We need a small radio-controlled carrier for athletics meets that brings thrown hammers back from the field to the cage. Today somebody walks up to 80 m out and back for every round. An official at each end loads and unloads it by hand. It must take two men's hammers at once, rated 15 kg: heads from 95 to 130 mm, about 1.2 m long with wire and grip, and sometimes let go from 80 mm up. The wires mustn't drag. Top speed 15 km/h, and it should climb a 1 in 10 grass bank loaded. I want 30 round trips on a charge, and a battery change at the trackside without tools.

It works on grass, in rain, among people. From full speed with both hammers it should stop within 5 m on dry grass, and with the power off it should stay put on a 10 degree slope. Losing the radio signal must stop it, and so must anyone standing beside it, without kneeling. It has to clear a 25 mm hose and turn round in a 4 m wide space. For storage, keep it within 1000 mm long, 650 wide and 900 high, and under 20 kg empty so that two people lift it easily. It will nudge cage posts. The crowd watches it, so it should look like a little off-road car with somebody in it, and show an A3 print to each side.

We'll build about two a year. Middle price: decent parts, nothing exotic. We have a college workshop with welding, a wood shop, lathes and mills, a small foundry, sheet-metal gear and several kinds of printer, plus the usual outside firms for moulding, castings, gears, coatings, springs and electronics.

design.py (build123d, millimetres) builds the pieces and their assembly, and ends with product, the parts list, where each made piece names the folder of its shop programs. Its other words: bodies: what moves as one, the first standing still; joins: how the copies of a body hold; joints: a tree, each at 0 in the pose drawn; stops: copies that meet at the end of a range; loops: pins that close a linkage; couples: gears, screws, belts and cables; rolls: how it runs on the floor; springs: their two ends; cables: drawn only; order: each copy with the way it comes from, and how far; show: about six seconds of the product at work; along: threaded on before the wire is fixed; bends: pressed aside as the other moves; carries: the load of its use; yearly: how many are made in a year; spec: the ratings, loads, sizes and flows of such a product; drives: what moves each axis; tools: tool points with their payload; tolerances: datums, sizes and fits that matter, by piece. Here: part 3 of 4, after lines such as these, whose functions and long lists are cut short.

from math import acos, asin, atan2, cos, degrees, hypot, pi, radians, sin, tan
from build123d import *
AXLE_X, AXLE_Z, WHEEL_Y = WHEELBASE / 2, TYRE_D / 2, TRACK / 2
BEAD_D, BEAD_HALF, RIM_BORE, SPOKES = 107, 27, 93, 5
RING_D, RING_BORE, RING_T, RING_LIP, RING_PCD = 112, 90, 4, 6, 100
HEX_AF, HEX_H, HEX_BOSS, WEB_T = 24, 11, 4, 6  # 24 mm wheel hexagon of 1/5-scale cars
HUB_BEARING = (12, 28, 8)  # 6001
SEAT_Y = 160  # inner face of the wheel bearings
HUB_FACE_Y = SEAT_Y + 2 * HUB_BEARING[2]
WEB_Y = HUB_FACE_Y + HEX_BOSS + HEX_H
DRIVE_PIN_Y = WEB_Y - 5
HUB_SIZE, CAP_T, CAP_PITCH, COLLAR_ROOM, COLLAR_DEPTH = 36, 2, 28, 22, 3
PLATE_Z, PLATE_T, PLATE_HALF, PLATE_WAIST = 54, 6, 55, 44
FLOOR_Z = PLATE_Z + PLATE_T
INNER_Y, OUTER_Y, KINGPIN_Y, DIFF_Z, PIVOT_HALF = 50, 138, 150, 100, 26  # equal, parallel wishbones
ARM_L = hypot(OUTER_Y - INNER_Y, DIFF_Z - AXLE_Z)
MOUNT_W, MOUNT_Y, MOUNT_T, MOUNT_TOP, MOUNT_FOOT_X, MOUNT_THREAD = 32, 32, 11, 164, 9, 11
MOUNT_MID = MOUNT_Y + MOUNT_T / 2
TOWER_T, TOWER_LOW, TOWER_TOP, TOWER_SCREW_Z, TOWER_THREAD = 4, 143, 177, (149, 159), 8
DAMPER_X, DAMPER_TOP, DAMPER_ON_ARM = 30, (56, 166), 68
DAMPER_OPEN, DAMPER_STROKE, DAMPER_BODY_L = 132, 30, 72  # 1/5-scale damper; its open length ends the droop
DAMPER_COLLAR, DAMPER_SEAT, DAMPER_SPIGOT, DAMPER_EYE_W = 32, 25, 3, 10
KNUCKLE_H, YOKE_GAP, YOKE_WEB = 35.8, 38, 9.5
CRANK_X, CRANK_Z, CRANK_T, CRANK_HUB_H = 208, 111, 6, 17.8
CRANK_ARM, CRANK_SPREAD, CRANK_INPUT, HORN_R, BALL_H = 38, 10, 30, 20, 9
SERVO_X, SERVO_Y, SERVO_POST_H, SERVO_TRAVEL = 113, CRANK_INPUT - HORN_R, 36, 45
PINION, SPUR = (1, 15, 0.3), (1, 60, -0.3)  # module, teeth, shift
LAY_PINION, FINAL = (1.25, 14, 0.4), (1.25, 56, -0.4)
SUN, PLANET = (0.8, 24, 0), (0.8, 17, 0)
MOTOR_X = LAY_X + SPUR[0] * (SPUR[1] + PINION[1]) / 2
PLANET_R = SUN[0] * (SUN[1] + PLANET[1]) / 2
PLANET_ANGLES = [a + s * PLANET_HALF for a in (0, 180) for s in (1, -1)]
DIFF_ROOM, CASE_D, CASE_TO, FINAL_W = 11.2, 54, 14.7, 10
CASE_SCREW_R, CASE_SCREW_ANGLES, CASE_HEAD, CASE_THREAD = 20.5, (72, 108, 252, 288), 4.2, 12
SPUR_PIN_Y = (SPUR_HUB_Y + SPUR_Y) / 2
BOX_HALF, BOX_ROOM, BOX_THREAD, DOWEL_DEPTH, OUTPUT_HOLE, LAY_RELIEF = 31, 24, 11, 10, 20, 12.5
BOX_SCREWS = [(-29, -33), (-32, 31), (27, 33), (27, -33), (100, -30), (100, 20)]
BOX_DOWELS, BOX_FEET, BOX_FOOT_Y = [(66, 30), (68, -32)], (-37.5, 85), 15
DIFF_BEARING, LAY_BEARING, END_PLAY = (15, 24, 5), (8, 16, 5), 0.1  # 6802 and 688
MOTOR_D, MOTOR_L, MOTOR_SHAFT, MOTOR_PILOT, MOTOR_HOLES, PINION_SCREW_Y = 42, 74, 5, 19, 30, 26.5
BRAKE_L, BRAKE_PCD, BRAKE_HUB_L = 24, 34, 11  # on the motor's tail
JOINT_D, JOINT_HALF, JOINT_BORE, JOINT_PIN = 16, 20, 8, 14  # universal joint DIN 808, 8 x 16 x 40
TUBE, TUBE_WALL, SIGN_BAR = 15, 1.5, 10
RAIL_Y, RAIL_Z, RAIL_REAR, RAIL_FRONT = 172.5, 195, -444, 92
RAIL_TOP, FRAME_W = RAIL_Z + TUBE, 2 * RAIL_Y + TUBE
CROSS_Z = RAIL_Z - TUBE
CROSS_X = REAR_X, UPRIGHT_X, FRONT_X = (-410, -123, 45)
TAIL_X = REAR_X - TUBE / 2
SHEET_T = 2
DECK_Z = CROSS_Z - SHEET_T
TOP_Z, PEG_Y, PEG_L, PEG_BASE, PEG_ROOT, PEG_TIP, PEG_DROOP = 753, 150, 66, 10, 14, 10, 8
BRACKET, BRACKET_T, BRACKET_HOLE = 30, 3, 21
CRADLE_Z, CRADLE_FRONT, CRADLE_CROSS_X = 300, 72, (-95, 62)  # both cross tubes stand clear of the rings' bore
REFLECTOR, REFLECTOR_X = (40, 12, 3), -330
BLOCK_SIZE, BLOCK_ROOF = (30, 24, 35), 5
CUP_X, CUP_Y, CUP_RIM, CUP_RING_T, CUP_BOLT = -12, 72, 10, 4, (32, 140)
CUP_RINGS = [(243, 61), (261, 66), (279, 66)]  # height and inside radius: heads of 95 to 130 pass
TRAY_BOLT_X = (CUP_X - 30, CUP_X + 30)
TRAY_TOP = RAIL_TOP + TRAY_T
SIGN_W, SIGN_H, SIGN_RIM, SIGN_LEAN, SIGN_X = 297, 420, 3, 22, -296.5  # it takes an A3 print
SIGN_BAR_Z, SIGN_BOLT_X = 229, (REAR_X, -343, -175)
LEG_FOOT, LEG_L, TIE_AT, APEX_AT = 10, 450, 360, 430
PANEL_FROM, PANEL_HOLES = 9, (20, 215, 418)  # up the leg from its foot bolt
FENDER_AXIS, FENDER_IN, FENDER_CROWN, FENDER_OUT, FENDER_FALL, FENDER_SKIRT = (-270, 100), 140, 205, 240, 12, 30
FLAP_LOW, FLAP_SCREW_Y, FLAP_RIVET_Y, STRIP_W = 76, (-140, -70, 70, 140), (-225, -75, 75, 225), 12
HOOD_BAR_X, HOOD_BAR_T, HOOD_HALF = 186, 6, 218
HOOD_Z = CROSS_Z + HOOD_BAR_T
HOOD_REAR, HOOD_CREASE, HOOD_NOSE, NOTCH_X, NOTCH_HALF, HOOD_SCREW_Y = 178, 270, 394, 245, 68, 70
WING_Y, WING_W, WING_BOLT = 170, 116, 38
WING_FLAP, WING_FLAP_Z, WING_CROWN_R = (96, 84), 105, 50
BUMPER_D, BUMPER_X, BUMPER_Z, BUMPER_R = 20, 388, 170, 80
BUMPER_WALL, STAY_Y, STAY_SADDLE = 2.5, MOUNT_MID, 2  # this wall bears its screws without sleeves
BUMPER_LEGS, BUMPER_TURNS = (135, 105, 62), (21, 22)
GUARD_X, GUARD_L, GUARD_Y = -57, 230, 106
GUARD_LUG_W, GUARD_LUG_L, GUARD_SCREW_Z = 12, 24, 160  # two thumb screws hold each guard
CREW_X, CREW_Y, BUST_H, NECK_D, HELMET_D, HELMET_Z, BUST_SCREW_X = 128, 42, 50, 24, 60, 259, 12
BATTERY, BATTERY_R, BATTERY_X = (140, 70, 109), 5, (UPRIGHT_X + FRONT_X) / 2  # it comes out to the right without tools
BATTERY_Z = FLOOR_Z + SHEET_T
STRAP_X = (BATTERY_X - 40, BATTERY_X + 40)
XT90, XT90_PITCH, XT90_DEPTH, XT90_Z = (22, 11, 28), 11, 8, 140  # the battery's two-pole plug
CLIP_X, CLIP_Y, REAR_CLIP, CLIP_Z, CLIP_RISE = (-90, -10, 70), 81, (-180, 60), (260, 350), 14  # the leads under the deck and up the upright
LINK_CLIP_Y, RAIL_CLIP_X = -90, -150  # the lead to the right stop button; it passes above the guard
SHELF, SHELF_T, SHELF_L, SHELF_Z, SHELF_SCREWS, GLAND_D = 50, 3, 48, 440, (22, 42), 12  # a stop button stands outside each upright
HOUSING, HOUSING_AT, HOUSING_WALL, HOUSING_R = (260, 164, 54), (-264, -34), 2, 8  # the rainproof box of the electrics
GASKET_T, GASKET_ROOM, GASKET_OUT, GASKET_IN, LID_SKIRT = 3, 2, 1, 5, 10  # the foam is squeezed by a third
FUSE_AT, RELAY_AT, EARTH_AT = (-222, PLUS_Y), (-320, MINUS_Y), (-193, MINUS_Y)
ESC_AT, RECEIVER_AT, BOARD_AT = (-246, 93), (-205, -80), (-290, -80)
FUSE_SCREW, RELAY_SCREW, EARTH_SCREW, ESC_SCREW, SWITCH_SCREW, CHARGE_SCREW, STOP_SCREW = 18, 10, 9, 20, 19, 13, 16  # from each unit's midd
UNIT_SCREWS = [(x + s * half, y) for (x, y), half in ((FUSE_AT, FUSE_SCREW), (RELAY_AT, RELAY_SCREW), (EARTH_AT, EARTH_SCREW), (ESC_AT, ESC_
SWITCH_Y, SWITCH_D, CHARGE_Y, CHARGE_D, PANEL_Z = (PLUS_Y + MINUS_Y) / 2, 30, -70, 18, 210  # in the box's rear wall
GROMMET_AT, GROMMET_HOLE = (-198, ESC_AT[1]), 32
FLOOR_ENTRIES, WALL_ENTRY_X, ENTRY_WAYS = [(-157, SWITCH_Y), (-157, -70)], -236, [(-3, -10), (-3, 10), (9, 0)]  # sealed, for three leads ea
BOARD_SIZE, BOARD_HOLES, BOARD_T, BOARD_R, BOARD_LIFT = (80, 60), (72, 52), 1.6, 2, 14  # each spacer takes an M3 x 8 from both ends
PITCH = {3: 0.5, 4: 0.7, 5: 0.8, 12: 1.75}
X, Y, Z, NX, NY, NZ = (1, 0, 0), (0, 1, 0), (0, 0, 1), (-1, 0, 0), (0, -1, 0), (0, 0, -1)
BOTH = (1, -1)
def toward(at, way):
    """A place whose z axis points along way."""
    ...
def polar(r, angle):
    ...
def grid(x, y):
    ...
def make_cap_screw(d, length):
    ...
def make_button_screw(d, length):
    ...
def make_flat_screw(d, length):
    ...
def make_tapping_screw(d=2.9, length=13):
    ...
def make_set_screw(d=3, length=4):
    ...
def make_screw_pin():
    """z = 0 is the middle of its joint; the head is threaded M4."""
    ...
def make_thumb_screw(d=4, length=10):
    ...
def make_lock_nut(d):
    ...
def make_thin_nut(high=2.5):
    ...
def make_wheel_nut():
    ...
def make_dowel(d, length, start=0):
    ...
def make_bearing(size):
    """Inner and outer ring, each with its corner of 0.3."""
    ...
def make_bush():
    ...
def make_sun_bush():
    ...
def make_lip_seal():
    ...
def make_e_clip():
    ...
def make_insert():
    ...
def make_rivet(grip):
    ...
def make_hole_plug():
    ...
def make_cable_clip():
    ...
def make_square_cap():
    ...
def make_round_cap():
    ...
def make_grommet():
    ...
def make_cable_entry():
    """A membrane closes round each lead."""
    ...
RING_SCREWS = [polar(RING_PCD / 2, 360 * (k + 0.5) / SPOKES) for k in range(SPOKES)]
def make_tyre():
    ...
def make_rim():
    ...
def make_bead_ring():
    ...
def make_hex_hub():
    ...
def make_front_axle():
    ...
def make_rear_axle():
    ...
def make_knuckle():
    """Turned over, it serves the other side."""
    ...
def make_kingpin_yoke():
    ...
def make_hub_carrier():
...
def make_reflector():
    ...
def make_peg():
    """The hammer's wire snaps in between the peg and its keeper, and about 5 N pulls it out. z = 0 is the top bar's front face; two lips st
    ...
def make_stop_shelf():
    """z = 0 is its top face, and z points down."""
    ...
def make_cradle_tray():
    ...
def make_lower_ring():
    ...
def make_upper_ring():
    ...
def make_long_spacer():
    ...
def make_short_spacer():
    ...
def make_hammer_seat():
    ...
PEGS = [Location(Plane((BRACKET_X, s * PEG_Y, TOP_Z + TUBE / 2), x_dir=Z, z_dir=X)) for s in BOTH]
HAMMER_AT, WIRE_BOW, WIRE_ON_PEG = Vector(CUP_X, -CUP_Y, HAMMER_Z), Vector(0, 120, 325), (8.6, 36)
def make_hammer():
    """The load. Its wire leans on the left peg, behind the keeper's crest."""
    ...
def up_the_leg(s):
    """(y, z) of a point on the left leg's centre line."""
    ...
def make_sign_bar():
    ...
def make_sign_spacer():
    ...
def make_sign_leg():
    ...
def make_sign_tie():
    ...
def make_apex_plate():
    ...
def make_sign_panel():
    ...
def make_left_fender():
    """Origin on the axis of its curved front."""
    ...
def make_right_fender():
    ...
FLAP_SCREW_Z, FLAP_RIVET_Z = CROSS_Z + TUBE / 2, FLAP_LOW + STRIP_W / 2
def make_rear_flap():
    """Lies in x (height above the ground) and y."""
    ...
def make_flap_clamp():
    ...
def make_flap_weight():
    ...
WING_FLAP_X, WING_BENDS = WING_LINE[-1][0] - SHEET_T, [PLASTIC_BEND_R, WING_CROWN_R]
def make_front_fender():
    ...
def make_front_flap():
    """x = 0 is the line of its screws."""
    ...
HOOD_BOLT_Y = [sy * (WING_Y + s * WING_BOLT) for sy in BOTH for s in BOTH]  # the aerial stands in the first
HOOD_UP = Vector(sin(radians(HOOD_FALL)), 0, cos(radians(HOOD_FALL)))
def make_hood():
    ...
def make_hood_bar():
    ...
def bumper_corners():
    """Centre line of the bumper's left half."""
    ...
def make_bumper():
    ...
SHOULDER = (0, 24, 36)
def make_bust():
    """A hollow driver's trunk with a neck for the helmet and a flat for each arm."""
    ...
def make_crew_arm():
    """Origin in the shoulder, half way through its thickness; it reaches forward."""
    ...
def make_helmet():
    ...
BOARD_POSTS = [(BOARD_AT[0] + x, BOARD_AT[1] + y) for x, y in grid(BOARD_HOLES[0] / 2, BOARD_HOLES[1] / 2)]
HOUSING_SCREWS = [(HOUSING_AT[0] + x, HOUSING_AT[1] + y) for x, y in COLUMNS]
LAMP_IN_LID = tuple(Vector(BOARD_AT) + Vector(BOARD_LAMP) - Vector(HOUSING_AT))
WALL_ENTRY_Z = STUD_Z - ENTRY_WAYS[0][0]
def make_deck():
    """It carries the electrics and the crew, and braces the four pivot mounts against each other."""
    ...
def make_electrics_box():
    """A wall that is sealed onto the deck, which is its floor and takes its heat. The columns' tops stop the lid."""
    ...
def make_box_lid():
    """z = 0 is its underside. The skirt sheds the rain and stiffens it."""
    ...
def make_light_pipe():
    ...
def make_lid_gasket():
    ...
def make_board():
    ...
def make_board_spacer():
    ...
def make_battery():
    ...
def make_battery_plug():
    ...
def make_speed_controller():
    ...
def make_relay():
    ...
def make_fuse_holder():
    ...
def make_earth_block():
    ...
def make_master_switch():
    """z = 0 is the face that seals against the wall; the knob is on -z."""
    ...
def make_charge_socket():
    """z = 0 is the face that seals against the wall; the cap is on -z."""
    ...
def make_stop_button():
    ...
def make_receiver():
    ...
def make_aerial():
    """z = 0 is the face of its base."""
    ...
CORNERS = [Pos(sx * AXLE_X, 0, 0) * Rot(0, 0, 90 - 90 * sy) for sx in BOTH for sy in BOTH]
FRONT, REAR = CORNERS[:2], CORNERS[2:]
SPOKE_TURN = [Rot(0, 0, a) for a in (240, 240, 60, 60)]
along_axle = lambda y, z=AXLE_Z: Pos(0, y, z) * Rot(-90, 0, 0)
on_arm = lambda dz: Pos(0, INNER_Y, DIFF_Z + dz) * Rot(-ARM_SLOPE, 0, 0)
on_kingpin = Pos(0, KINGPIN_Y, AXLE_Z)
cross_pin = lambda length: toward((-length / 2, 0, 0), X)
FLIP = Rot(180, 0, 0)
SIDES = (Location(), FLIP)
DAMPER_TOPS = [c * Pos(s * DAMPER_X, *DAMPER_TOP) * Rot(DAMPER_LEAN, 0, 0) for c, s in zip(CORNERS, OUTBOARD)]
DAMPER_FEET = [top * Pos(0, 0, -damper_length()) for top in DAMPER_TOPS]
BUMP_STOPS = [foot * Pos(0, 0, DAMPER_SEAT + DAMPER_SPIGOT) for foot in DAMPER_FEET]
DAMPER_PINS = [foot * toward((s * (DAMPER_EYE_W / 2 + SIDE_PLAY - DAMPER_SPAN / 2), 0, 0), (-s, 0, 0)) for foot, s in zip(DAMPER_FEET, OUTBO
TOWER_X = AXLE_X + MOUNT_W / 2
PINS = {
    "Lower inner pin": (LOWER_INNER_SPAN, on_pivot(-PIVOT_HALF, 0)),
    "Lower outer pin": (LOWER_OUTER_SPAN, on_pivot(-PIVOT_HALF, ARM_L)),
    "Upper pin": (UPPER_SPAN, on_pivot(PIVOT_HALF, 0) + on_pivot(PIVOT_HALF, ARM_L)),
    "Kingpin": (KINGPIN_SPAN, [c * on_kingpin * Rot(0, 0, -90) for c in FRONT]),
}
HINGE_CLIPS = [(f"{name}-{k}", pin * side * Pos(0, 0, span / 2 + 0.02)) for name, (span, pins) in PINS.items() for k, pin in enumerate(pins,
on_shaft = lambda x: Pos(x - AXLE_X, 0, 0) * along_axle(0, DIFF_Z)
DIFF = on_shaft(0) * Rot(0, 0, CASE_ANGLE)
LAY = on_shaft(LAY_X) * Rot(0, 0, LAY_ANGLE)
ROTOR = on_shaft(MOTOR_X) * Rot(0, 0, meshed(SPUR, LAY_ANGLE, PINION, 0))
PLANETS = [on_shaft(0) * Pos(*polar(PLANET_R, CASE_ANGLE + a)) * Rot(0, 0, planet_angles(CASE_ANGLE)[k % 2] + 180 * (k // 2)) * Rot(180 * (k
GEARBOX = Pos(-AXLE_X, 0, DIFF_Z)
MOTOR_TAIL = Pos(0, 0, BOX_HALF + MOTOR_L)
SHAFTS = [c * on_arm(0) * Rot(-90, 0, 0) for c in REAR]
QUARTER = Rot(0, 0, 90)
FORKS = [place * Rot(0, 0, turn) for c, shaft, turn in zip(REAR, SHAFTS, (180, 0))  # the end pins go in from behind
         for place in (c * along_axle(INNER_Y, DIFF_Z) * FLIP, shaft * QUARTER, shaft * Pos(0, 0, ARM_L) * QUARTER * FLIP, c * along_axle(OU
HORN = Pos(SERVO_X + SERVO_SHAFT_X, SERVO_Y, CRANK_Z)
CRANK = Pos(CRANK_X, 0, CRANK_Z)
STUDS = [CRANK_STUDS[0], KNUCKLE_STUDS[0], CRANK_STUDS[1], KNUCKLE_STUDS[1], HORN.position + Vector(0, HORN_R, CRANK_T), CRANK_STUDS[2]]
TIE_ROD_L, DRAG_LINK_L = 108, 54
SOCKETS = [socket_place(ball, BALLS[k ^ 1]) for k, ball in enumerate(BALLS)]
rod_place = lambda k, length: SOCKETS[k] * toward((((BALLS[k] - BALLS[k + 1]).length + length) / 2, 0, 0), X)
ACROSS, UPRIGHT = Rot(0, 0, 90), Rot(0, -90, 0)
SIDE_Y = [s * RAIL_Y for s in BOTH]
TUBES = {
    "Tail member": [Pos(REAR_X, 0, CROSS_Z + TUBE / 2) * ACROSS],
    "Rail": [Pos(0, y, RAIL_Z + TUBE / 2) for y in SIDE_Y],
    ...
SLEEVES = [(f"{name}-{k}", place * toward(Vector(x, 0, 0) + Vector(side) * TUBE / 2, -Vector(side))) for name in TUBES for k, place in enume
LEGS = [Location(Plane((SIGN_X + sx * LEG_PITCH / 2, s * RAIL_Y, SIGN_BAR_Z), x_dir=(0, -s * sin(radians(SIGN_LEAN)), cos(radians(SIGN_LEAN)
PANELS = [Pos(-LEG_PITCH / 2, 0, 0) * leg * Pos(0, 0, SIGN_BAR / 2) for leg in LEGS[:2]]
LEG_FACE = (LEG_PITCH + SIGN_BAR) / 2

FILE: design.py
def on_sign(out, s, outward=1):
    """On the four legs at s from the foot, out from their outer faces."""
    y, z = up_the_leg(s)
    return [toward((SIGN_X + sx * (LEG_FACE + out), sy * y, z), (sx * outward, 0, 0)) for sx in BOTH for sy in BOTH]


FLAP = lambda x, z=0: Location(Plane((x, 0, z), x_dir=Z, z_dir=NX))
BUMPER = Pos(BUMPER_X, 0, BUMPER_Z)
BUMPER_ENDS = [BUMPER * toward((bumper_corners()[-1][0], s * bumper_corners()[-1][1], 0), (polar(1, 90 + sum(BUMPER_TURNS))[0], s * polar(1, 90 + sum(BUMPER_TURNS))[1], 0)) for s in BOTH]
square = lambda at, way: Location(Plane(at, x_dir=X if way[0] == 0 else Y, z_dir=way))
up = lambda spots, z: [Pos(*p, z) for p in spots]
down = lambda spots, z: [Pos(*p, z) * FLIP for p in spots]
both_rails = lambda *xs: [(x, y) for x in xs for y in SIDE_Y]
CUP_BOLTS = [(CUP_X + x, y) for x, y in grid(*CUP_BOLT)]
CREW = [Pos(CREW_X, s * CREW_Y, CROSS_Z) for s in (-1, 1)]
SOCKET_Y = XT90_DEPTH - BATTERY[1] / 2
on_end = lambda at, way: Location(Plane(at, x_dir=Z, z_dir=way))
HOUSING_PLACE, LID_Z = Pos(*HOUSING_AT, CROSS_Z), CROSS_Z + HOUSING[2] + GASKET_ROOM
REAR_WALL_X, LEFT_WALL_Y = HOUSING_AT[0] - HOUSING[0] / 2 + HOUSING_WALL, HOUSING_AT[1] + HOUSING[1] / 2 - HOUSING_WALL  # their inner faces
PANEL_SCREWS = [toward((REAR_WALL_X - HOUSING_WALL, y + s * half, PANEL_Z), NX) for y, half in ((SWITCH_Y, SWITCH_SCREW), (CHARGE_Y, CHARGE_SCREW)) for s in BOTH]
STOP_AT = (UPRIGHT_X, (FRAME_W + SHELF) / 2)
GUSSETS = [Pos(FRONT_X, RAIL_Y, CRADLE_Z + TUBE), Pos(FRONT_X, -RAIL_Y, CRADLE_Z + TUBE + SHEET_T) * FLIP]
GUARDS = [Pos(GUARD_X, 0, 0) * Rot(0, 0, a) for a in (0, 180)]
DAMPER_STUDS = [toward((sx * (TOWER_X + TOWER_T), s * DAMPER_TOP[0], DAMPER_TOP[1]), (sx, 0, 0)) for sx in BOTH for s in BOTH]
SERVO_Z = FLOOR_Z + SERVO_POST_H
BOARD_Z = CROSS_Z + BOARD_LIFT

if __name__ == "__main__":
    hub_inner, hub_outer = make_bearing(HUB_BEARING)
    diff_inner, diff_outer = make_bearing(DIFF_BEARING)
    lay_inner, lay_outer = make_bearing(LAY_BEARING)
    copies = lambda piece, places: [place * piece for place in places]
    assembly = Compound(children=[
        make_chassis_plate(),  # Chassis plate-1
        # drive
        GEARBOX * make_gearbox_left(),  # Gearbox left-1
        GEARBOX * make_gearbox_right(),  # Gearbox right-1
        *copies(make_dowel(4, 16), [GEARBOX * toward((x, -7, z), Y) for x, z in BOX_DOWELS]),  # Gearbox dowel
        *copies(make_cap_screw(4, 35), [GEARBOX * toward((x, 5 - BOX_HALF, z), NY) for x, z in BOX_SCREWS]),  # Gearbox screw
        *copies(make_flat_screw(5, 16), down(GEARBOX_FEET, PLATE_Z)),  # Gearbox foot screw
        on_shaft(MOTOR_X) * Pos(0, 0, BOX_HALF) * make_motor_stator(),  # Motor stator-1
        ROTOR * Pos(0, 0, BOX_HALF) * make_motor_rotor(),  # Motor rotor-1
        on_shaft(MOTOR_X) * MOTOR_TAIL * make_brake_body(),  # Brake body-1
        ROTOR * MOTOR_TAIL * make_brake_disc(),  # Brake disc-1
        *copies(make_cap_screw(3, 30), [on_shaft(MOTOR_X) * MOTOR_TAIL * Pos(*p, BRAKE_L) for p in BRAKE_SCREWS]),  # Brake screw
        *copies(make_cap_screw(4, 10), [GEARBOX * toward((x, BOX_ROOM + 3, z), NY) for x, z in MOTOR_SCREWS]),  # Motor screw
        *copies(make_hole_plug(), [GEARBOX * toward((x, -BOX_HALF, z), NY) for x, z in MOTOR_SCREWS]),  # Access plug
        ROTOR * make_motor_pinion(),  # Motor pinion-1
        ROTOR * toward((6, 0, PINION_SCREW_Y), X) * make_set_screw(),  # Pinion screw-1
        LAY * make_layshaft(),  # Layshaft-1
        LAY * make_spur_wheel(),  # Spur wheel-1
        LAY * Pos(0, 0, SPUR_PIN_Y) * cross_pin(20) * make_dowel(4, 20),  # Spur pin-1
        *copies(lay_inner, [LAY * side * Pos(0, 0, BOX_ROOM) for side in SIDES]),  # Layshaft bearing inner
        *copies(lay_outer, [LAY * side * Pos(0, 0, BOX_ROOM) for side in SIDES]),  # Layshaft bearing outer
        DIFF * make_final_gear(),  # Final gear-1
        DIFF * make_diff_case(),  # Diff case-1
        *copies(make_cap_screw(4, 16), [DIFF * place for place in down([polar(CASE_SCREW_R, a) for a in CASE_SCREW_ANGLES], CASE_HEAD - DIFF_ROOM - FINAL_W)]),  # Diff screw
        *copies(make_dowel(4, 30), [DIFF * Pos(*polar(PLANET_R, a), CASE_TO - 30) for a in PLANET_ANGLES]),  # Planet pin
        *copies(make_planet(), PLANETS),  # Planet
        *copies(make_sun_gear(), [on_shaft(0) * side for side in SIDES]),  # Sun gear
        *copies(make_sun_bush(), [DIFF * side * Pos(0, 0, BUSH_FROM) for side in SIDES]),  # Diff bush
        *copies(make_lip_seal(), [DIFF * side * Pos(0, 0, SEAL_FROM) for side in SIDES]),  # Diff seal
        *copies(diff_inner, [DIFF * side * Pos(0, 0, BOX_ROOM) for side in SIDES]),  # Diff bearing inner
        *copies(diff_outer, [DIFF * side * Pos(0, 0, BOX_ROOM) for side in SIDES]),  # Diff bearing outer
        *copies(make_half_shaft(), [shaft * QUARTER for shaft in SHAFTS]),  # Half shaft
        *copies(make_joint_fork(), FORKS),  # Joint fork
        *copies(make_joint_cross(), [shaft * Pos(0, 0, z) for shaft in SHAFTS for z in (0, ARM_L)]),  # Joint cross
        *copies(make_screw_pin(), [fork * toward((0, 0, JOINT_PIN), X) for fork in FORKS]),  # Joint pin
        # suspension
        *copies(make_pivot_mount(), [c * Pos(0, 0, FLOOR_Z) for c in CORNERS]),  # Pivot mount
        *copies(make_flat_screw(5, 16), down(MOUNT_FEET, PLATE_Z)),  # Mount screw
        *copies(make_shock_tower(), [Location(Plane((s * TOWER_X, 0, 0), x_dir=(0, s, 0), z_dir=(s, 0, 0))) for s in BOTH]),  # Shock tower
        *copies(make_cap_screw(4, 10), [toward((sx * (TOWER_X + TOWER_T), s * MOUNT_MID, z), (sx, 0, 0)) for sx in BOTH for s in BOTH for z in TOWER_SCREW_Z]),  # Tower screw
        *copies(make_lower_wishbone(), [c * on_arm(-PIVOT_HALF) for c in CORNERS]),  # Lower wishbone
        *copies(make_upper_wishbone(), [c * on_arm(PIVOT_HALF) for c in CORNERS]),  # Upper wishbone
        *copies(make_lower_inner_pin(), PINS["Lower inner pin"][1]),  # Lower inner pin
        *copies(make_lower_outer_pin(), PINS["Lower outer pin"][1]),  # Lower outer pin
        *copies(make_upper_pin(), PINS["Upper pin"][1]),  # Upper pin
        *copies(make_e_clip(), [place for _, place in HINGE_CLIPS]),  # Hinge clip
        *copies(make_damper_body(), DAMPER_TOPS),  # Damper body
        *copies(make_damper_rod(), DAMPER_FEET),  # Damper rod
        *copies(make_damper_foot(), DAMPER_FEET),  # Damper foot
        *copies(make_travel_spacer(), BUMP_STOPS),  # Travel spacer
        *copies(make_bump_rubber(), BUMP_STOPS),  # Bump rubber
        *copies(make_front_spring(), [foot * Pos(0, 0, DAMPER_SEAT) for foot in DAMPER_FEET[:2]]),  # Front spring
        *copies(make_rear_spring(), [foot * Pos(0, 0, DAMPER_SEAT) for foot in DAMPER_FEET[2:]]),  # Rear spring
        *copies(make_damper_stud(), DAMPER_STUDS),  # Damper stud
        *copies(make_lock_nut(5), [stud * Pos(0, 0, -TOWER_T) * FLIP for stud in DAMPER_STUDS]),  # Damper nut
        *copies(make_e_clip(), [stud * Pos(0, 0, STUD_CLIP + 0.02) for stud in DAMPER_STUDS]),  # Stud clip
        *copies(make_damper_pin(), DAMPER_PINS),  # Damper pin
        *copies(make_e_clip(), [pin * side * Pos(0, 0, DAMPER_SPAN / 2 + 0.02) for side in SIDES for pin in DAMPER_PINS]),  # Damper clip
        *copies(make_kingpin_yoke(), [c * on_kingpin for c in FRONT]),  # Kingpin yoke
        *copies(make_bush(), [c * on_kingpin * side * Pos(0, 0, YOKE_GAP / 2 - 1) for c in FRONT for side in SIDES]),  # Bush
        *copies(make_knuckle(), [c * on_kingpin * Rot(0, 180 * k, 0) for k, c in enumerate(FRONT)]),  # Knuckle
        *copies(make_kingpin(), PINS["Kingpin"][1]),  # Kingpin
        *copies(make_hub_carrier(), [c * on_kingpin for c in REAR]),  # Hub carrier
        # wheels
        *copies(hub_inner, [c * along_axle(y) for c in CORNERS for y in (SEAT_Y, SEAT_Y + HUB_BEARING[2])]),  # Wheel bearing inner
        *copies(hub_outer, [c * along_axle(y) for c in CORNERS for y in (SEAT_Y, SEAT_Y + HUB_BEARING[2])]),  # Wheel bearing outer
        *copies(make_bearing_cap(), [c * along_axle(HUB_FACE_Y) for c in CORNERS]),  # Bearing cap
        *copies(make_button_screw(3, 8), [c * along_axle(HUB_FACE_Y + CAP_T) * Pos(*p) for c in CORNERS for p in grid(CAP_PITCH / 2, CAP_PITCH / 2)]),  # Cap screw
        *copies(make_front_axle(), [c * along_axle(SEAT_Y) for c in FRONT]),  # Front axle
        *copies(make_rear_axle(), [c * along_axle(SEAT_Y) for c in REAR]),  # Rear axle
        *copies(make_hex_hub(), [c * along_axle(HUB_FACE_Y) for c in CORNERS]),  # Hex hub
        *copies(make_dowel(4, 24), [c * along_axle(DRIVE_PIN_Y) * cross_pin(24) for c in CORNERS]),  # Drive pin
        *copies(make_rim(), [c * along_axle(WHEEL_Y) * turn for c, turn in zip(CORNERS, SPOKE_TURN)]),  # Rim
        *copies(make_tyre(), [c * along_axle(WHEEL_Y) for c in CORNERS]),  # Tyre
        *copies(make_bead_ring(), [c * along_axle(WHEEL_Y + BEAD_HALF) * turn for c, turn in zip(CORNERS, SPOKE_TURN)]),  # Bead ring
        *copies(make_tapping_screw(), [c * along_axle(WHEEL_Y + BEAD_HALF + RING_T) * turn * Pos(*p) for c, turn in zip(CORNERS, SPOKE_TURN) for p in RING_SCREWS]),  # Ring screw
        *copies(make_wheel_nut(), [c * along_axle(WEB_Y + WEB_T) for c in CORNERS]),  # Wheel nut
        # steering
        *copies(make_servo_post(), up(SERVO_POSTS, FLOOR_Z)),  # Servo post
        *copies(make_flat_screw(4, 12), down(SERVO_POSTS, PLATE_Z)),  # Servo foot screw
        Pos(SERVO_X, SERVO_Y, SERVO_Z) * make_servo_case(),  # Servo case-1
        HORN * make_servo_output(),  # Servo output-1
        *copies(make_cap_screw(4, 12), up(SERVO_POSTS, SERVO_Z + 3)),  # Servo screw
        HORN * make_servo_saver(),  # Servo saver-1
        HORN * Pos(0, 0, 8) * make_button_screw(3, 10),  # Saver screw-1
        Pos(CRANK_X, 0, FLOOR_Z) * make_crank_post(),  # Crank post-1
        CRANK * make_bellcrank(),  # Bellcrank-1
        *copies(make_bush(), [CRANK * Pos(0, 0, -1), CRANK * Pos(0, 0, CRANK_HUB_H + 1) * FLIP]),  # Bush

        Pos(CRANK_X, 0, FLOOR_Z + CRANK_CLIP + 0.02) * make_e_clip(),  # Crank clip-1
        *copies(make_ball_stud(), [Pos(stud) for stud in STUDS]),  # Ball stud
        *copies(make_ball_socket(), SOCKETS),  # Ball socket
        *copies(make_thin_nut(), [socket * toward((22, 0, 0), X) for socket in SOCKETS]),  # Link nut
        *copies(make_dowel(5, TIE_ROD_L, -TIE_ROD_L), [rod_place(k, TIE_ROD_L) for k in (0, 2)]),  # Tie rod
        rod_place(4, DRAG_LINK_L) * make_dowel(5, DRAG_LINK_L, -DRAG_LINK_L),  # Drag link-1
        # battery and posts
        *copies(make_frame_post(), up(FRAME_POSTS, FLOOR_Z)),  # Frame post
        *copies(make_flat_screw(5, 16), down([*FRAME_POSTS, (CRANK_X, 0)], PLATE_Z)),  # Post foot screw
        *copies(make_side_guard(), GUARDS),  # Side guard
        *copies(make_guard_lug(), up(GUARD_LUGS, DECK_Z)),  # Guard lug
        *copies(make_thumb_screw(), [toward((x, GUARD_Y * way[1], GUARD_SCREW_Z), way) for (x, _), way in zip(GUARD_LUGS, 2 * [Y, NY])]),  # Guard screw
        *copies(make_button_screw(4, 10), up(GUARD_LUGS[2:], CROSS_Z)),  # Lug screw
        *copies(make_button_screw(4, 25), up(DECK_BOLTS, RAIL_Z)),  # Deck bolt
        *copies(make_lock_nut(4), down(DECK_BOLTS[2:], DECK_Z)),  # Deck nut
        Pos(BATTERY_X, 0, BATTERY_Z) * make_battery(),  # Battery-1
        Pos(BATTERY_X, 0, FLOOR_Z) * make_battery_pad(),  # Battery pad-1
        *copies(make_battery_strap(), [Pos(x, 0, 0) for x in STRAP_X]),  # Battery strap
        on_end((BATTERY_X, SOCKET_Y, XT90_Z), NY) * make_battery_plug(),  # Battery plug-1
        # electrics
        Pos(0, 0, DECK_Z) * make_deck(),  # Deck-1
        *copies(make_deck_spacer(), up(DECK_SCREWS, MOUNT_TOP)),  # Deck spacer
        *copies(make_button_screw(4, 25), up(DECK_SCREWS, CROSS_Z)),  # Deck screw
        Pos(*GROMMET_AT, DECK_Z) * make_grommet(),  # Grommet-1
        *copies(make_cable_entry(), [*up(FLOOR_ENTRIES, DECK_Z), on_end((WALL_ENTRY_X, LEFT_WALL_Y, WALL_ENTRY_Z), Y)]),  # Cable entry
        *copies(make_cable_clip(), [*down([(x, CLIP_Y) for x in CLIP_X], DECK_Z), Pos(*REAR_CLIP, DECK_Z) * ACROSS * FLIP, *[on_end((UPRIGHT_X, s * FRAME_W / 2, z), (0, s, 0)) for s in BOTH for z in CLIP_Z],
                                     square((RAIL_CLIP_X, -FRAME_W / 2, RAIL_Z + TUBE / 2), NY), Pos(REAR_CLIP[0], LINK_CLIP_Y, DECK_Z) * ACROSS * FLIP]),  # Cable clip
        HOUSING_PLACE * make_electrics_box(),  # Electrics box-1
        *copies(make_tapping_screw(), down(HOUSING_SCREWS, DECK_Z)),  # Box screw
        *copies(make_insert(), up(HOUSING_SCREWS, LID_Z)),  # Lid insert
        Pos(*HOUSING_AT, LID_Z - GASKET_T) * make_lid_gasket(),  # Lid gasket-1
        Pos(*HOUSING_AT, LID_Z) * make_box_lid(),  # Box lid-1
        Pos(*HOUSING_AT, LID_Z + HOUSING_WALL) * Pos(LAMP_IN_LID) * make_light_pipe(),  # Light pipe-1
        *copies(make_thumb_screw(), up(HOUSING_SCREWS, LID_Z + HOUSING_WALL)),  # Lid screw
        Pos(*ESC_AT, CROSS_Z) * make_speed_controller(),  # Speed controller-1
        Pos(*RELAY_AT, CROSS_Z) * make_relay(),  # Stop relay-1
        Pos(*FUSE_AT, CROSS_Z) * make_fuse_holder(),  # Fuse holder-1
        Pos(*EARTH_AT, CROSS_Z) * make_earth_block(),  # Negative block-1
        square((REAR_WALL_X, SWITCH_Y, PANEL_Z), X) * make_master_switch(),  # Master switch-1
        square((REAR_WALL_X, CHARGE_Y, PANEL_Z), X) * make_charge_socket(),  # Charge socket-1
        *copies(make_stop_shelf(), [Pos(UPRIGHT_X, FRAME_W / 2, SHELF_Z) * Rot(0, 180, 0), Pos(UPRIGHT_X, -FRAME_W / 2, SHELF_Z) * FLIP]),  # Stop shelf
        *copies(make_tapping_screw(), [toward((UPRIGHT_X, s * (FRAME_W / 2 + SHELF_T), SHELF_Z - drop), (0, s, 0)) for s in BOTH for drop in SHELF_SCREWS]),  # Shelf screw
        *copies(make_stop_button(), [Pos(*STOP_AT, SHELF_Z), Pos(STOP_AT[0], -STOP_AT[1], SHELF_Z) * Rot(0, 0, 180)]),  # Stop button
        Pos(*RECEIVER_AT, CROSS_Z) * make_receiver(),  # Receiver-1
        *copies(make_button_screw(3, 8), down(UNIT_SCREWS, DECK_Z) + PANEL_SCREWS + down([(STOP_AT[0] + s * STOP_SCREW, side * STOP_AT[1]) for side in BOTH for s in BOTH], SHELF_Z - SHELF_T)),  # Unit screw
        *copies(make_board_spacer(), up(BOARD_POSTS, CROSS_Z)),  # Board spacer
        Pos(*BOARD_AT, BOARD_Z) * make_board(),  # Power board-1
        *copies(make_button_screw(3, 8), down(BOARD_POSTS, DECK_Z) + up(BOARD_POSTS, BOARD_Z + BOARD_T)),  # Board screw
        Pos(HOOD_BAR_X, HOOD_BOLT_Y[0], HOOD_Z + SHEET_T) * make_aerial(),  # Aerial-1
        # frame
        *copies(make_tail_member(), TUBES["Tail member"]),  # Tail member
        *copies(make_cross_member(), [Pos(x, 0, CROSS_Z + TUBE / 2) * ACROSS for x in CROSS_X[1:]]),  # Cross member
        *copies(make_button_screw(5, 30), up(FRAME_POSTS[:6], RAIL_Z)),  # Post screw
        *copies(make_rail(), TUBES["Rail"]),  # Rail
        *copies(make_upright(), TUBES["Upright"]),  # Upright
        *copies(make_top_bar(), TUBES["Top bar"]),  # Top bar
        *copies(make_cradle_side(), TUBES["Cradle side"]),  # Cradle side
        *copies(make_crush_sleeve(), [place for _, place in SLEEVES]),  # Crush sleeve
        *copies(make_cradle_cross(), [Pos(x, 0, CRADLE_MID) * ACROSS for x in CRADLE_CROSS_X]),  # Cradle cross
        *copies(make_cradle_post(), [Pos(FRONT_X, y, RAIL_TOP) * UPRIGHT for y in SIDE_Y]),  # Cradle post
        *copies(make_corner_block(), up(both_rails(FRONT_X), CRADLE_Z)),  # Corner block
        *copies(make_tube_plug(), up(both_rails(UPRIGHT_X, FRONT_X), RAIL_TOP) + down(both_rails(UPRIGHT_X), TOP_Z) + down(both_rails(FRONT_X), CRADLE_Z - BLOCK_ROOF)),  # Tube plug
        *copies(make_tube_plug(), [square((BRACKET_X, y, CRADLE_MID), X) for y in SIDE_Y] + [square((x, s * (RAIL_Y - TUBE / 2), CRADLE_MID), (0, -s, 0)) for x in CRADLE_CROSS_X for s in BOTH]),  # Tube plug
        *copies(make_cap_screw(5, 40), down(both_rails(UPRIGHT_X, FRONT_X), CROSS_Z)),  # Rail bolt
        *copies(make_button_screw(5, 25), up(both_rails(UPRIGHT_X), TOP_Z + TUBE) + [toward((UPRIGHT_X - TUBE / 2, y, CRADLE_MID), NX) for y in SIDE_Y]),  # Frame screw
        *copies(make_button_screw(5, 25), [toward((x, s * FRAME_W / 2, CRADLE_MID), (0, s, 0)) for x in CRADLE_CROSS_X for s in BOTH]),  # Frame screw
        *copies(make_gusset(), GUSSETS),  # Gusset
        *copies(make_button_screw(5, 30), up(both_rails(FRONT_X), CRADLE_Z + TUBE + SHEET_T)),  # Block screw
        *copies(make_reflector(), [square((REFLECTOR_X, s * FRAME_W / 2, RAIL_Z + TUBE / 2), (0, s, 0)) for s in BOTH]),  # Reflector
        *copies(make_square_cap(), [square((CRADLE_FRONT, y, CRADLE_MID), X) for y in SIDE_Y]),  # Cradle cap
        *copies(make_foot_bracket(), up(both_rails(BRACKET_X), RAIL_TOP)),  # Foot bracket
        *copies(make_button_screw(4, 25), up(both_rails(BRACKET_X + BRACKET_HOLE), RAIL_TOP + BRACKET_T) + [toward((BRACKET_X + BRACKET_T, y, RAIL_TOP + BRACKET_HOLE), X) for y in SIDE_Y]),  # Bracket screw
        *copies(make_lock_nut(4), down(both_rails(BRACKET_X + BRACKET_HOLE), RAIL_Z) + [toward((UPRIGHT_X - TUBE / 2, y, RAIL_TOP + BRACKET_HOLE), NX) for y in SIDE_Y]),  # Bracket nut
        *copies(make_peg(), PEGS),  # Peg
        *copies(make_insert(), [toward((BRACKET_X, s * PEG_Y, TOP_Z + TUBE / 2), NX) for s in BOTH]),  # Peg insert
        *copies(make_button_screw(4, 25), [toward((UPRIGHT_X - TUBE / 2, s * PEG_Y, TOP_Z + TUBE / 2), NX) for s in BOTH]),  # Peg screw
        # cradle
        Pos(CUP_X, 0, RAIL_TOP) * make_cradle_tray(),  # Cradle tray-1
        *copies(make_button_screw(4, 25), up(both_rails(*TRAY_BOLT_X), TRAY_TOP)),  # Tray screw
        *copies(make_lock_nut(4), down(both_rails(*TRAY_BOLT_X), RAIL_Z)),  # Tray nut
        *copies(make_hammer_seat(), [Pos(CUP_X, s * CUP_Y, TRAY_TOP) for s in BOTH]),  # Hammer seat
        Pos(CUP_X, 0, CUP_RINGS[0][0]) * make_lower_ring(),  # Lower ring-1
        *copies(make_upper_ring(), [Pos(CUP_X, 0, z) for z, _ in CUP_RINGS[1:]]),  # Upper ring
        *copies(make_long_spacer(), up(CUP_BOLTS, TRAY_TOP)),  # Long spacer
        *copies(make_short_spacer(), [place for z, _ in CUP_RINGS[:2] for place in up(CUP_BOLTS, z + CUP_RING_T)]),  # Short spacer
        *copies(make_cap_screw(4, 80), up(CUP_BOLTS, CUP_RINGS[-1][0] + CUP_RING_T)),  # Ring bolt
        *copies(make_lock_nut(4), down(CUP_BOLTS, RAIL_TOP)),  # Ring nut
        Pos(HAMMER_AT) * make_hammer(),  # Hammer-1
        # sign
        *copies(make_sign_bar(), [Pos(0, y, SIGN_BAR_Z) for y in SIDE_Y]),  # Sign bar
        *copies(make_sign_spacer(), up(both_rails(*SIGN_BOLT_X), RAIL_TOP)),  # Sign spacer
        *copies(make_cap_screw(4, 65), up(both_rails(*SIGN_BOLT_X[:2]), SIGN_BAR_Z + SIGN_BAR / 2)),  # Fender bolt
        *copies(make_cap_screw(4, 50), up(both_rails(SIGN_BOLT_X[2]), SIGN_BAR_Z + SIGN_BAR / 2)),  # Sign bolt
        *copies(make_lock_nut(4), down(both_rails(*SIGN_BOLT_X[:2]), DECK_Z) + down(both_rails(SIGN_BOLT_X[2]), RAIL_Z)),  # Sign nut
        *copies(make_sign_leg(), LEGS),  # Sign leg
        *copies(make_button_screw(4, 20), on_sign(0, 0)),  # Leg screw
        *copies(make_sign_tie(), [Pos(SIGN_X + s * (LEG_FACE + SIGN_BAR / 2), 0, up_the_leg(TIE_AT)[1]) * ACROSS * Rot(90, 0, 0) for s in BOTH]),  # Sign tie
        *copies(make_button_screw(4, 30), on_sign(SIGN_BAR, TIE_AT)),  # Tie screw
        *copies(make_apex_plate(), [Location(Plane((SIGN_X + s * LEG_FACE, 0, up_the_leg(APEX_AT)[1]), x_dir=(0, s, 0), z_dir=(s, 0, 0))) for s in BOTH]),  # Apex plate
        *copies(make_button_screw(4, 20), on_sign(SHEET_T, APEX_AT)),  # Apex screw
        *copies(make_lock_nut(4), on_sign(-SIGN_BAR, TIE_AT, -1) + on_sign(-SIGN_BAR, APEX_AT, -1)),  # Leg nut
        *copies(make_sign_panel(), PANELS),  # Sign panel
        *copies(make_button_screw(3, 20), [leg * Pos(s, 0, SIGN_BAR / 2 + SHEET_T) for leg in LEGS for s in PANEL_HOLES]),  # Panel screw
        *copies(make_lock_nut(3), [leg * Pos(s, 0, -SIGN_BAR / 2) * FLIP for leg in LEGS for s in PANEL_HOLES]),  # Panel nut
        # body
        Pos(FENDER_AXIS[0], 0, FENDER_AXIS[1]) * make_left_fender(),  # Left fender-1
        Pos(FENDER_AXIS[0], 0, FENDER_AXIS[1]) * make_right_fender(),  # Right fender-1
        FLAP(TAIL_X) * make_rear_flap(),  # Rear flap-1
        FLAP(TAIL_X - SHEET_T, FLAP_SCREW_Z) * make_flap_clamp(),  # Flap clamp-1
        *copies(make_button_screw(4, 25), [toward((TAIL_X - 2 * SHEET_T, y, FLAP_SCREW_Z), NX) for y in FLAP_SCREW_Y]),  # Flap screw
        *copies(make_lock_nut(4), [toward((REAR_X + TUBE / 2, y, FLAP_SCREW_Z), X) for y in FLAP_SCREW_Y]),  # Flap nut
        FLAP(TAIL_X - SHEET_T, FLAP_RIVET_Z) * make_flap_weight(),  # Flap weight-1
        *copies(make_rivet(2 * SHEET_T), [toward((TAIL_X - 2 * SHEET_T, y, FLAP_RIVET_Z), NX) for y in FLAP_RIVET_Y]),  # Flap rivet
        CREW[0] * make_bust(),  # Driver-1
        CREW[1] * make_bust(),  # Driver-2
        *copies(make_crew_arm(), [crew * Pos(SHOULDER[0], s * (SHOULDER[1] + 7), SHOULDER[2]) for crew in CREW for s in BOTH]),  # Driver arm
        CREW[0] * Pos(0, 0, HELMET_Z - CROSS_Z) * make_helmet(),  # White helmet-1
        CREW[1] * Pos(0, 0, HELMET_Z - CROSS_Z) * make_helmet(),  # Cream helmet-1
        *copies(make_tapping_screw(), [crew * Pos(s * BUST_SCREW_X, 0, -SHEET_T) * FLIP for crew in CREW for s in BOTH]),  # Driver screw
        Pos(HOOD_BAR_X, 0, CROSS_Z) * make_hood_bar(),  # Hood bar-1
        *copies(make_button_screw(5, 20), up(FRAME_POSTS[6:], HOOD_Z)),  # Hood bar screw
        *copies(make_front_fender(), [Pos(0, s * WING_Y, 0) for s in BOTH]),  # Front fender
        *copies(make_front_flap(), [Pos(0, s * WING_Y, 0) * FLAP(WING_FLAP_X, WING_FLAP_Z) for s in BOTH]),  # Front flap
        *copies(make_button_screw(3, 10), [toward((WING_FLAP_X - SHEET_T, y, WING_FLAP_Z), NX) for y in HOOD_BOLT_Y]),  # Front flap screw
        *copies(make_lock_nut(3), [toward((WING_FLAP_X + SHEET_T, y, WING_FLAP_Z), X) for y in HOOD_BOLT_Y]),  # Front flap nut
        make_hood(),  # Hood-1
        *copies(make_button_screw(4, 16), up([(HOOD_BAR_X, y) for y in HOOD_BOLT_Y[1:]], HOOD_Z + SHEET_T)),  # Hood screw
        *copies(make_lock_nut(4), down([(HOOD_BAR_X, y) for y in HOOD_BOLT_Y], DECK_Z)),  # Hood nut
        *copies(make_bumper_stay(), [square((STAY_X, s * STAY_Y, BUMPER_Z), X) for s in BOTH]),  # Bumper stay
        *copies(make_button_screw(5, 16), [toward((TOWER_X, s * STAY_Y, BUMPER_Z), NX) for s in BOTH]),  # Stay screw
        BUMPER * make_bumper(),  # Bumper-1
        *copies(make_round_cap(), BUMPER_ENDS),  # Bumper cap
        *copies(make_button_screw(5, 30), [BUMPER * toward((BUMPER_D / 2, s * STAY_Y, 0), X) for s in BOTH]),  # Bumper screw
        *copies(make_button_screw(4, 30), [BUMPER * toward(Vector(0, s * HOOD_SCREW_Y, 0) + HOOD_UP * (BUMPER_D / 2 + SHEET_T), HOOD_UP) for s in BOTH]),  # Nose screw
        *copies(make_lock_nut(4), [BUMPER * toward(Vector(0, s * HOOD_SCREW_Y, 0) - HOOD_UP * BUMPER_D / 2, -HOOD_UP) for s in BOTH]),  # Nose nut
    ])


# ================================================================ product
def some(name, *numbers):
    return [f"{name}-{k}" for k in numbers]


def run(name, last, first=1):
    return some(name, *range(first, last + 1))


def point(place, x=0, y=0, z=0):
    return list((place * Pos(x, y, z)).position)


def heading(place, way=Z):
    return list(Vector(point(place, *way)) - place.position)


def made(material, finish, *names, **more):
    return {name: {"folder": name.lower().replace(" ", "_"), "material": material, "finish": finish, **more} for name in names}


def bought(what, *names, **more):
    return {name: {"bought": what, **more} for name in names}


def thread(male, d, start, end):
    return {"male": male, "d": d, "pitch": PITCH[d], "from": list(start), "to": list(end)}


def unit(what, grams, finish, name, screw=0):
    tappings = [thread(False, 3, (s * screw, 0, 0), (s * screw, 0, 8)) for s in BOTH] if screw else []
    return bought(what, name, grams=grams, finish=finish, material="PA6-GF30", threads=tappings)


AL, AL_SHEET, AL_TUBE, GEAR_STEEL = "aluminium 6061-T6", "aluminium 5052-H32", "aluminium 6063-T6", "alloy steel 42CrMo4"
BLACK, WHITE, ANODISED = "#1b1b1e plastic", "#f4f4f6 plastic", "#222226 anodised aluminium"
DAMPER = f"oil damper, 1/5 scale, {DAMPER_OPEN} between eyes, stroke {DAMPER_STROKE}"
UNIVERSAL = "universal joint DIN 808, 8 x 16 x 40, hubs drilled and tapped for screw pins"
MOTOR = "waterproof sensored brushless motor 4274 with tail shaft, 700 kV, 12.8 V 900 W 70 A, with Hall sensors and thermistor"
BRAKE = "enclosed spring-applied brake 42 x 24, 0.4 N m, 8000 rpm, released by 12 V 6 W"
SERVO = "waterproof metal-gear servo, 1/5 scale, 7.4 V 4 N m 4 A, with potentiometer"
BALL_JOINT = "ball joint M5, stud and socket"

pieces = {
    **made(AL_SHEET, ANODISED, "Chassis plate", "Shock tower", "Cradle tray", "Deck"),
    **made(AL_SHEET, "aluminium", "Bearing cap", "Lower ring", "Upper ring", "Apex plate", "Flap clamp", "Flap weight", "Gusset"),
    **made(AL, ANODISED, "Gearbox left", "Gearbox right", "Pivot mount", "Kingpin yoke", "Knuckle", "Hub carrier", "Bellcrank", "Frame post"),
    **made(AL, "aluminium", "Hex hub", "Diff case", "Servo post", "Bumper stay", "Long spacer", "Short spacer", "Sign spacer", "Deck spacer", "Travel spacer", "Crush sleeve", "Tube plug", "Cross member", "Guard lug"),
    **made(AL, "#b81e2c anodised aluminium", "Bead ring"),
    **made(AL_TUBE, "aluminium", "Rail", "Tail member", "Upright", "Top bar", "Cradle side", "Cradle cross", "Cradle post", "Foot bracket", "Stop shelf", "Sign bar", "Sign leg", "Sign tie", "Hood bar"),
    **made(AL, "#5a6270 paint", "Bumper"),
    **made(GEAR_STEEL, "steel", "Motor pinion", "Spur wheel", "Layshaft", "Final gear", "Planet"),
    **made(GEAR_STEEL, "blackened steel", "Sun gear"),
    **made(GEAR_STEEL, "zinc steel", "Half shaft", "Front axle", "Rear axle", "Damper stud", "Crank post"),
    **made("stainless steel 303", "stainless steel", "Damper pin", *PINS),
    **made("spring steel", "#1b1b1e paint", "Front spring", "Rear spring"),
    **made("PA12", BLACK, "Rim", "Lower wishbone", "Upper wishbone", "Corner block", "Electrics box", "Box lid"),
    **made("PA12", WHITE, "Left fender", "Right fender"),
    **made("PETG", "#62dccf plastic", "Peg"),
    **made("PA12", "#3fb4d8 plastic", "Driver"),
    **made("PA12", "#d2be1e plastic", "Driver arm"),
    "White helmet": {"folder": "helmet", "material": "PA12", "finish": "#e6ecfa plastic"},
    "Cream helmet": {"folder": "helmet", "material": "PA12", "finish": "#f0dfd6 plastic"},
    **made("ASA", WHITE, "Hood", "Front fender", "Sign panel"),
    **made("ASA", BLACK, "Side guard"),
    **made("rubber EPDM", "black rubber", "Rear flap", "Front flap", "Hammer seat", "Battery pad"),
    **made("foam", "black foam", "Lid gasket"),
    **made("FR4", "green", "Power board"),
    **bought("athletics hammer, 7.26 kg", "Hammer", prop=True, material="steel", finish="#78726f paint", grams=7260),
    **bought("block tyre 160 x 60 with foam insert, 1/5 scale", "Tyre", material="rubber", finish="black rubber", grams=330),
    **bought("flanged aluminium lock nut M12", "Wheel nut", material="aluminium", finish="#b8301e anodised aluminium", grams=6, threads=[thread(False, 12, (0, 0, 0), (0, 0, 10))]),
    **bought(MOTOR, "Motor stator", material="aluminium", finish=ANODISED, grams=300,
             threads=[thread(False, 4, (0, s * MOTOR_HOLES / 2, 0), (0, s * MOTOR_HOLES / 2, 8)) for s in BOTH] + [thread(False, 3, (*p, MOTOR_L), (*p, MOTOR_L - 7.5)) for p in BRAKE_SCREWS]),
    **bought(MOTOR, "Motor rotor", material="steel", finish="steel", grams=120),
    **bought(BRAKE, "Brake body", material="steel", finish="zinc steel", grams=150),
    **bought(BRAKE, "Brake disc", material="steel", finish="steel", grams=12),
    **bought(SERVO, "Servo case", material="aluminium", finish="#202024 paint", grams=160),
    **bought(SERVO, "Servo output", material="steel", finish="steel", grams=7, threads=[thread(False, 3, (0, 0, 5), (0, 0, -4))]),
    **bought("sprung servo saver horn, 15-tooth spline", "Servo saver", material="aluminium", finish=ANODISED, grams=14, threads=[thread(False, 5, (0, HORN_R, CRANK_T), (0, HORN_R, 0))]),
    **bought(BALL_JOINT, "Ball stud", material="stainless steel", finish="stainless steel", grams=5, threads=[thread(True, 5, (0, 0, 0), (0, 0, -6))]),
    **bought(BALL_JOINT, "Ball socket", material="PA6-GF30", finish=BLACK, grams=2, threads=[thread(False, 5, (22, 0, 0), (10, 0, 0))]),
    **bought(UNIVERSAL, "Joint fork", material="steel", finish="blackened steel", grams=16, threads=[thread(False, 4, (JOINT_D / 2, 0, JOINT_PIN), (JOINT_BORE / 2, 0, JOINT_PIN))]),
    **bought(UNIVERSAL, "Joint cross", material="steel", finish="steel", grams=6),
    **bought("hardened screw pin M4 x 16 with a 3 mm shank", "Joint pin", material="steel", finish="blackened steel", grams=1, threads=[thread(True, 4, (0, 0, JOINT_D / 2), (0, 0, JOINT_BORE / 2))]),
    **bought("hardened dowel pin ISO 8734 4 x 30", "Planet pin", material="bearing steel 100Cr6", finish="steel", grams=3),
    **bought("PTFE-lined bronze bush ISO 3547, 8 x 10 x 12", "Diff bush", material="phosphor bronze", finish="bronze", grams=2.5),
    **bought("shaft seal G 8 x 12 x 3", "Diff seal", material="rubber NBR", finish="black rubber", grams=0.5),
    **bought("hollow bump rubber 15 x 8 x 20, 70 Shore A", "Bump rubber", material="rubber", finish="black rubber", grams=3),
    **bought(DAMPER, "Damper body", material="aluminium", finish="#55585e anodised aluminium", grams=38),
    **bought(DAMPER, "Damper rod", material="stainless steel", finish="chrome", grams=13, threads=[thread(True, 5, (0, 0, 28), (0, 0, 14))]),
    **bought("damper rod end M5 with spring seat", "Damper foot", material="PA6-GF30", finish=BLACK, grams=5, threads=[thread(False, 5, (0, 0, DAMPER_SEAT + DAMPER_SPIGOT), (0, 0, 12))]),
    **bought("flanged plain bush 6 x 8 x 8", "Bush", material="acetal", finish="#c9c28f plastic", grams=0.4),
    **bought("ribbed hole plug 8", "Access plug", material="TPE", finish=BLACK, grams=0.3),
    **bought("self-adhesive wire saddle 14 x 14 x 18", "Cable clip", material="PA6", finish=BLACK, grams=1),
    **bought("XT90 plug, 90 A", "Battery plug", material="PA6", finish="#e8c01c plastic", grams=8),
    **bought("ribbed tube cap 15 x 15", "Cradle cap", material="HDPE", finish="#7c2f38 plastic", grams=1),
    **bought("ribbed tube cap 20", "Bumper cap", material="TPE", finish=BLACK, grams=2),
    **bought("open grommet for a 32 hole", "Grommet", material="rubber", finish="black rubber", grams=3),
    **bought("membrane cable entry IP66 for a 32 hole, three ways", "Cable entry", material="rubber", finish="black rubber", grams=5),
    **bought("panel light pipe 5 x 40", "Light pipe", material="acrylic", finish="clear", grams=1),
    **bought("hook-and-loop battery strap 20 x 450 with buckle", "Battery strap", material="webbing", finish=BLACK, grams=10, flexible=True),
    **bought("thumb screw M4 x 10 with a plastic head", "Guard screw", "Lid screw", material="stainless steel", finish=BLACK, grams=2.5, threads=[thread(True, 4, (0, 0, 0), (0, 0, -10))]),
    **bought("self-adhesive amber reflector 40 x 12", "Reflector", material="acrylic", finish="#d08a2c plastic", grams=1.5),
    **bought(f"hexagon spacer M3 x {BOARD_LIFT}, tapped through", "Board spacer", material="brass", finish="brass", grams=2, threads=[thread(False, 3, (0, 0, 0), (0, 0, BOARD_LIFT))]),
    **bought("whip aerial 2.4 GHz on an M4 stud base", "Aerial", material="stainless steel", finish="#2a2420 paint", grams=18, threads=[thread(True, 4, (0, 0, 0), (0, 0, -20))]),
    **unit("LiFePO4 battery pack 12.8 V 12 Ah 80 A with protection board, thermistor and XT90 socket", 1500, "#23364f plastic", "Battery"),
    **unit("waterproof sensored brushless speed controller 12.8 V 100 A with brake, fan, failsafe, speed governor, speed output and opto-coupled input", 160, "#2a2c30 paint", "Speed controller", ESC_SCREW),
    **unit("power relay 12 V 100 A, coil 0.3 A", 90, BLACK, "Stop relay", RELAY_SCREW),
    **unit("MIDI fuse 60 A 32 V in a holder", 40, BLACK, "Fuse holder", FUSE_SCREW),
    **unit("insulated distribution block 100 A, four ways", 25, BLACK, "Negative block", EARTH_SCREW),
    **unit("sealed panel master switch 32 V 100 A", 130, "#a3201c plastic", "Master switch", SWITCH_SCREW),
    **unit("sealed panel charge socket with cap and 15 A fuse", 25, BLACK, "Charge socket", CHARGE_SCREW),
    **unit("latching mushroom stop button in an IP65 box with gland for two leads, 1 NC, 24 V 6 A", 90, "#c0281e plastic", "Stop button", STOP_SCREW),
    **unit("programmable radio receiver 2.4 GHz 7.4 V with failsafe output, telemetry and a speed-to-steering mixer", 15, BLACK, "Receiver"),
    **bought("BEARING 6001", "Wheel bearing inner", "Wheel bearing outer"),
    **bought("BEARING 6802", "Diff bearing inner", "Diff bearing outer"),
    **bought("BEARING 688", "Layshaft bearing inner", "Layshaft bearing outer"),
    **bought("ISO2338 4x16", "Gearbox dowel"), **bought("ISO2338 4x20", "Spur pin"), **bought("ISO2338 4x24", "Drive pin"), **bought("ISO4762 M3x30", "Brake screw"),
    **bought("ISO4762 M4x10", "Motor screw", "Tower screw"), **bought("ISO4762 M4x12", "Servo screw"), **bought("ISO4762 M4x16", "Diff screw"),
    **bought("ISO4762 M4x35", "Gearbox screw"), **bought("ISO4762 M4x50", "Sign bolt"), **bought("ISO4762 M4x65", "Fender bolt"),
    **bought("ISO4762 M4x80", "Ring bolt"), **bought("ISO4762 M5x40", "Rail bolt"),
    **bought("ISO10642 M4x12", "Servo foot screw"), **bought("ISO10642 M5x16", "Gearbox foot screw", "Mount screw", "Post foot screw"),
    **bought("ISO7380 M3x8", "Cap screw", "Unit screw", "Board screw"), **bought("ISO7380 M3x10", "Saver screw", "Front flap screw"),
    **bought("ISO7380 M3x20", "Panel screw"), **bought("ISO7380 M4x10", "Lug screw"), **bought("ISO7380 M4x16", "Hood screw"), **bought("ISO7380 M4x20", "Leg screw", "Apex screw"),
    **bought("ISO7380 M4x25", "Bracket screw", "Peg screw", "Tray screw", "Flap screw", "Deck screw", "Deck bolt"), **bought("ISO7380 M4x30", "Tie screw", "Nose screw"),
    **bought("ISO7380 M5x16", "Stay screw"), **bought("ISO7380 M5x20", "Hood bar screw"),
    **bought("ISO7380 M5x25", "Frame screw"), **bought("ISO7380 M5x30", "Post screw", "Block screw", "Bumper screw"),
    **bought("ISO10511 M3", "Panel nut", "Front flap nut"), **bought("ISO7040 M5", "Damper nut"), **bought("ISO4035 M5", "Link nut"),
    **bought("ISO10511 M4", "Bracket nut", "Tray nut", "Ring nut", "Sign nut", "Leg nut", "Flap nut", "Hood nut", "Nose nut", "Deck nut"),
    **bought("ISO4026 M3x4", "Pinion screw"), **bought("TAPPING 2.9x13", "Ring screw", "Driver screw", "Box screw", "Shelf screw"), **bought("INSERT M4x8", "Peg insert", "Lid insert"),
    **bought(f"ROD M5x{TIE_ROD_L}", "Tie rod"), **bought(f"ROD M5x{DRAG_LINK_L}", "Drag link"), **bought("DIN6799 5", "Damper clip", "Stud clip", "Crank clip", "Hinge clip"), **bought("RIVET 3x4", "Flap rivet"),
}

# Screws, nuts, pins and clips are stainless and the bearings sealed (2RS); each screw in a tapped hole but the thumb screws takes threadlocker
bodies = {"chassis": ["Chassis plate-1"]}
joints, loops, stops, springs, joins = [], [], [], [], []


def moving(name, kind, on, members, at, axis, **more):
    """A body, and the joint of the same name that carries it."""
    bodies[name] = members
    joints.append({"name": name, "type": kind, "on": on, "moves": name, "at": list(at), "axis": list(axis), **more})


def pressed(*couples):
    joins.extend([a, b, "press"] for a, b in couples)


def glued(*couples):
    joins.extend([a, b, "glue"] for a, b in couples)


def put(names, way=Z, travel=40):
    return {"put": [names] if isinstance(names, str) else names, "from": list(way), "travel": travel}


def group(name, *steps):
    return {"group": name, "steps": list(steps)}


def bearing(name, k):
    return [f"{name} inner-{k}", f"{name} outer-{k}"]


def with_clips(pin):
    return [pin, *[f"Hinge clip-{k}" for k, (holder, _) in enumerate(HINGE_CLIPS, 1) if holder == pin]]


def pinned(pin, way, travel):
    """A pin slides in, and takes its two clips."""
    return [put(pin, way, travel), put(with_clips(pin)[1:], heading(dict(HINGE_CLIPS)[pin], NX), 10)]


# Drive: motor, 15:60, 14:56, differential, half shafts. Differential and gearbox are packed with lithium EP 2 grease
moving("drive", "hinge", "chassis", ["Diff case-1", "Final gear-1", *run("Diff screw", 4), *run("Planet pin", 4), *run("Diff bush", 2), *run("Diff seal", 2), *run("Diff bearing inner", 2)], point(DIFF), Y)
moving("layshaft", "hinge", "chassis", ["Layshaft-1", "Spur wheel-1", "Spur pin-1", *run("Layshaft bearing inner", 2)], point(LAY), Y)
moving("motor rotor", "hinge", "chassis", ["Motor rotor-1", "Motor pinion-1", "Pinion screw-1", "Brake disc-1"], point(ROTOR, z=BOX_HALF), Y)
for k, side in enumerate(("left", "right")):
    moving(f"{side} output", "hinge", "drive", [f"Sun gear-{k + 1}", f"Joint fork-{4 * k + 1}", f"Joint pin-{4 * k + 1}"], point(DIFF), Y)
for k, place in enumerate(PLANETS, 1):
    moving(f"planet {k}", "hinge", "drive", [f"Planet-{k}"], point(place), Y)
couples = [
    {"follows": "layshaft", "drive": "drive", "ratio": -FINAL[1] / LAY_PINION[1], "between": ["Layshaft-1", "Final gear-1"]},
    {"follows": "motor rotor", "drive": "layshaft", "ratio": -SPUR[1] / PINION[1], "between": ["Motor pinion-1", "Spur wheel-1"]},
    *[{"follows": f"planet {k}", "drive": "left output", "ratio": -SUN[1] / PLANET[1], "between": [f"Planet-{k}", "Sun gear-1"]} for k in (1, 3)],
    *[{"follows": f"planet {k + 1}", "drive": f"planet {k}", "ratio": -1, "between": [f"Planet-{k + 1}", f"Planet-{k}"]} for k in (1, 3)],
    {"follows": "right output", "drive": "planet 2", "ratio": -PLANET[1] / SUN[1], "between": ["Sun gear-2", "Planet-2"]},
]

pressed(*[(f"Planet pin-{k}", "Diff case-1") for k in (1, 2, 3, 4)], ("Diff bearing inner-1", "Diff case-1"), ("Diff bearing inner-2", "Final gear-1"), ("Spur pin-1", "Spur wheel-1"),
        *[(f"Layshaft bearing inner-{k}", "Layshaft-1") for k in (1, 2)], *[(f"Gearbox dowel-{k}", "Gearbox left-1") for k in (1, 2)],
        *zip(run("Diff bush", 2) + run("Diff seal", 2), 2 * ["Diff case-1", "Final gear-1"]), *zip(run("Access plug", 2), 2 * ["Gearbox right-1"]))

# Steering: servo, drag link, bellcrank. The servo's travel gives 31 degrees of lock on the inner wheel and 23 on the outer.
# With one hammer the car tips at 0.85 g sideways, so the receiver's mixer holds it to 0.5 g: full lock to 8.5 km/h, and a third of the servo's travel at 15 km/h.
moving("steering", "hinge", "chassis", ["Servo output-1", "Servo saver-1", "Saver screw-1", "Ball stud-5"], point(HORN), Z, range=[-SERVO_TRAVEL, SERVO_TRAVEL])
moving("bellcrank", "hinge", "chassis", ["Bellcrank-1", *some("Bush", 5, 6), *some("Ball stud", 1, 3, 6)], point(CRANK), Z)
pressed(("Servo saver-1", "Servo output-1"))  # it sits on the servo's spline under a screw
pressed(("Bush-5", "Bellcrank-1"), ("Bush-6", "Bellcrank-1"))
link_steps, link_puts = [], []
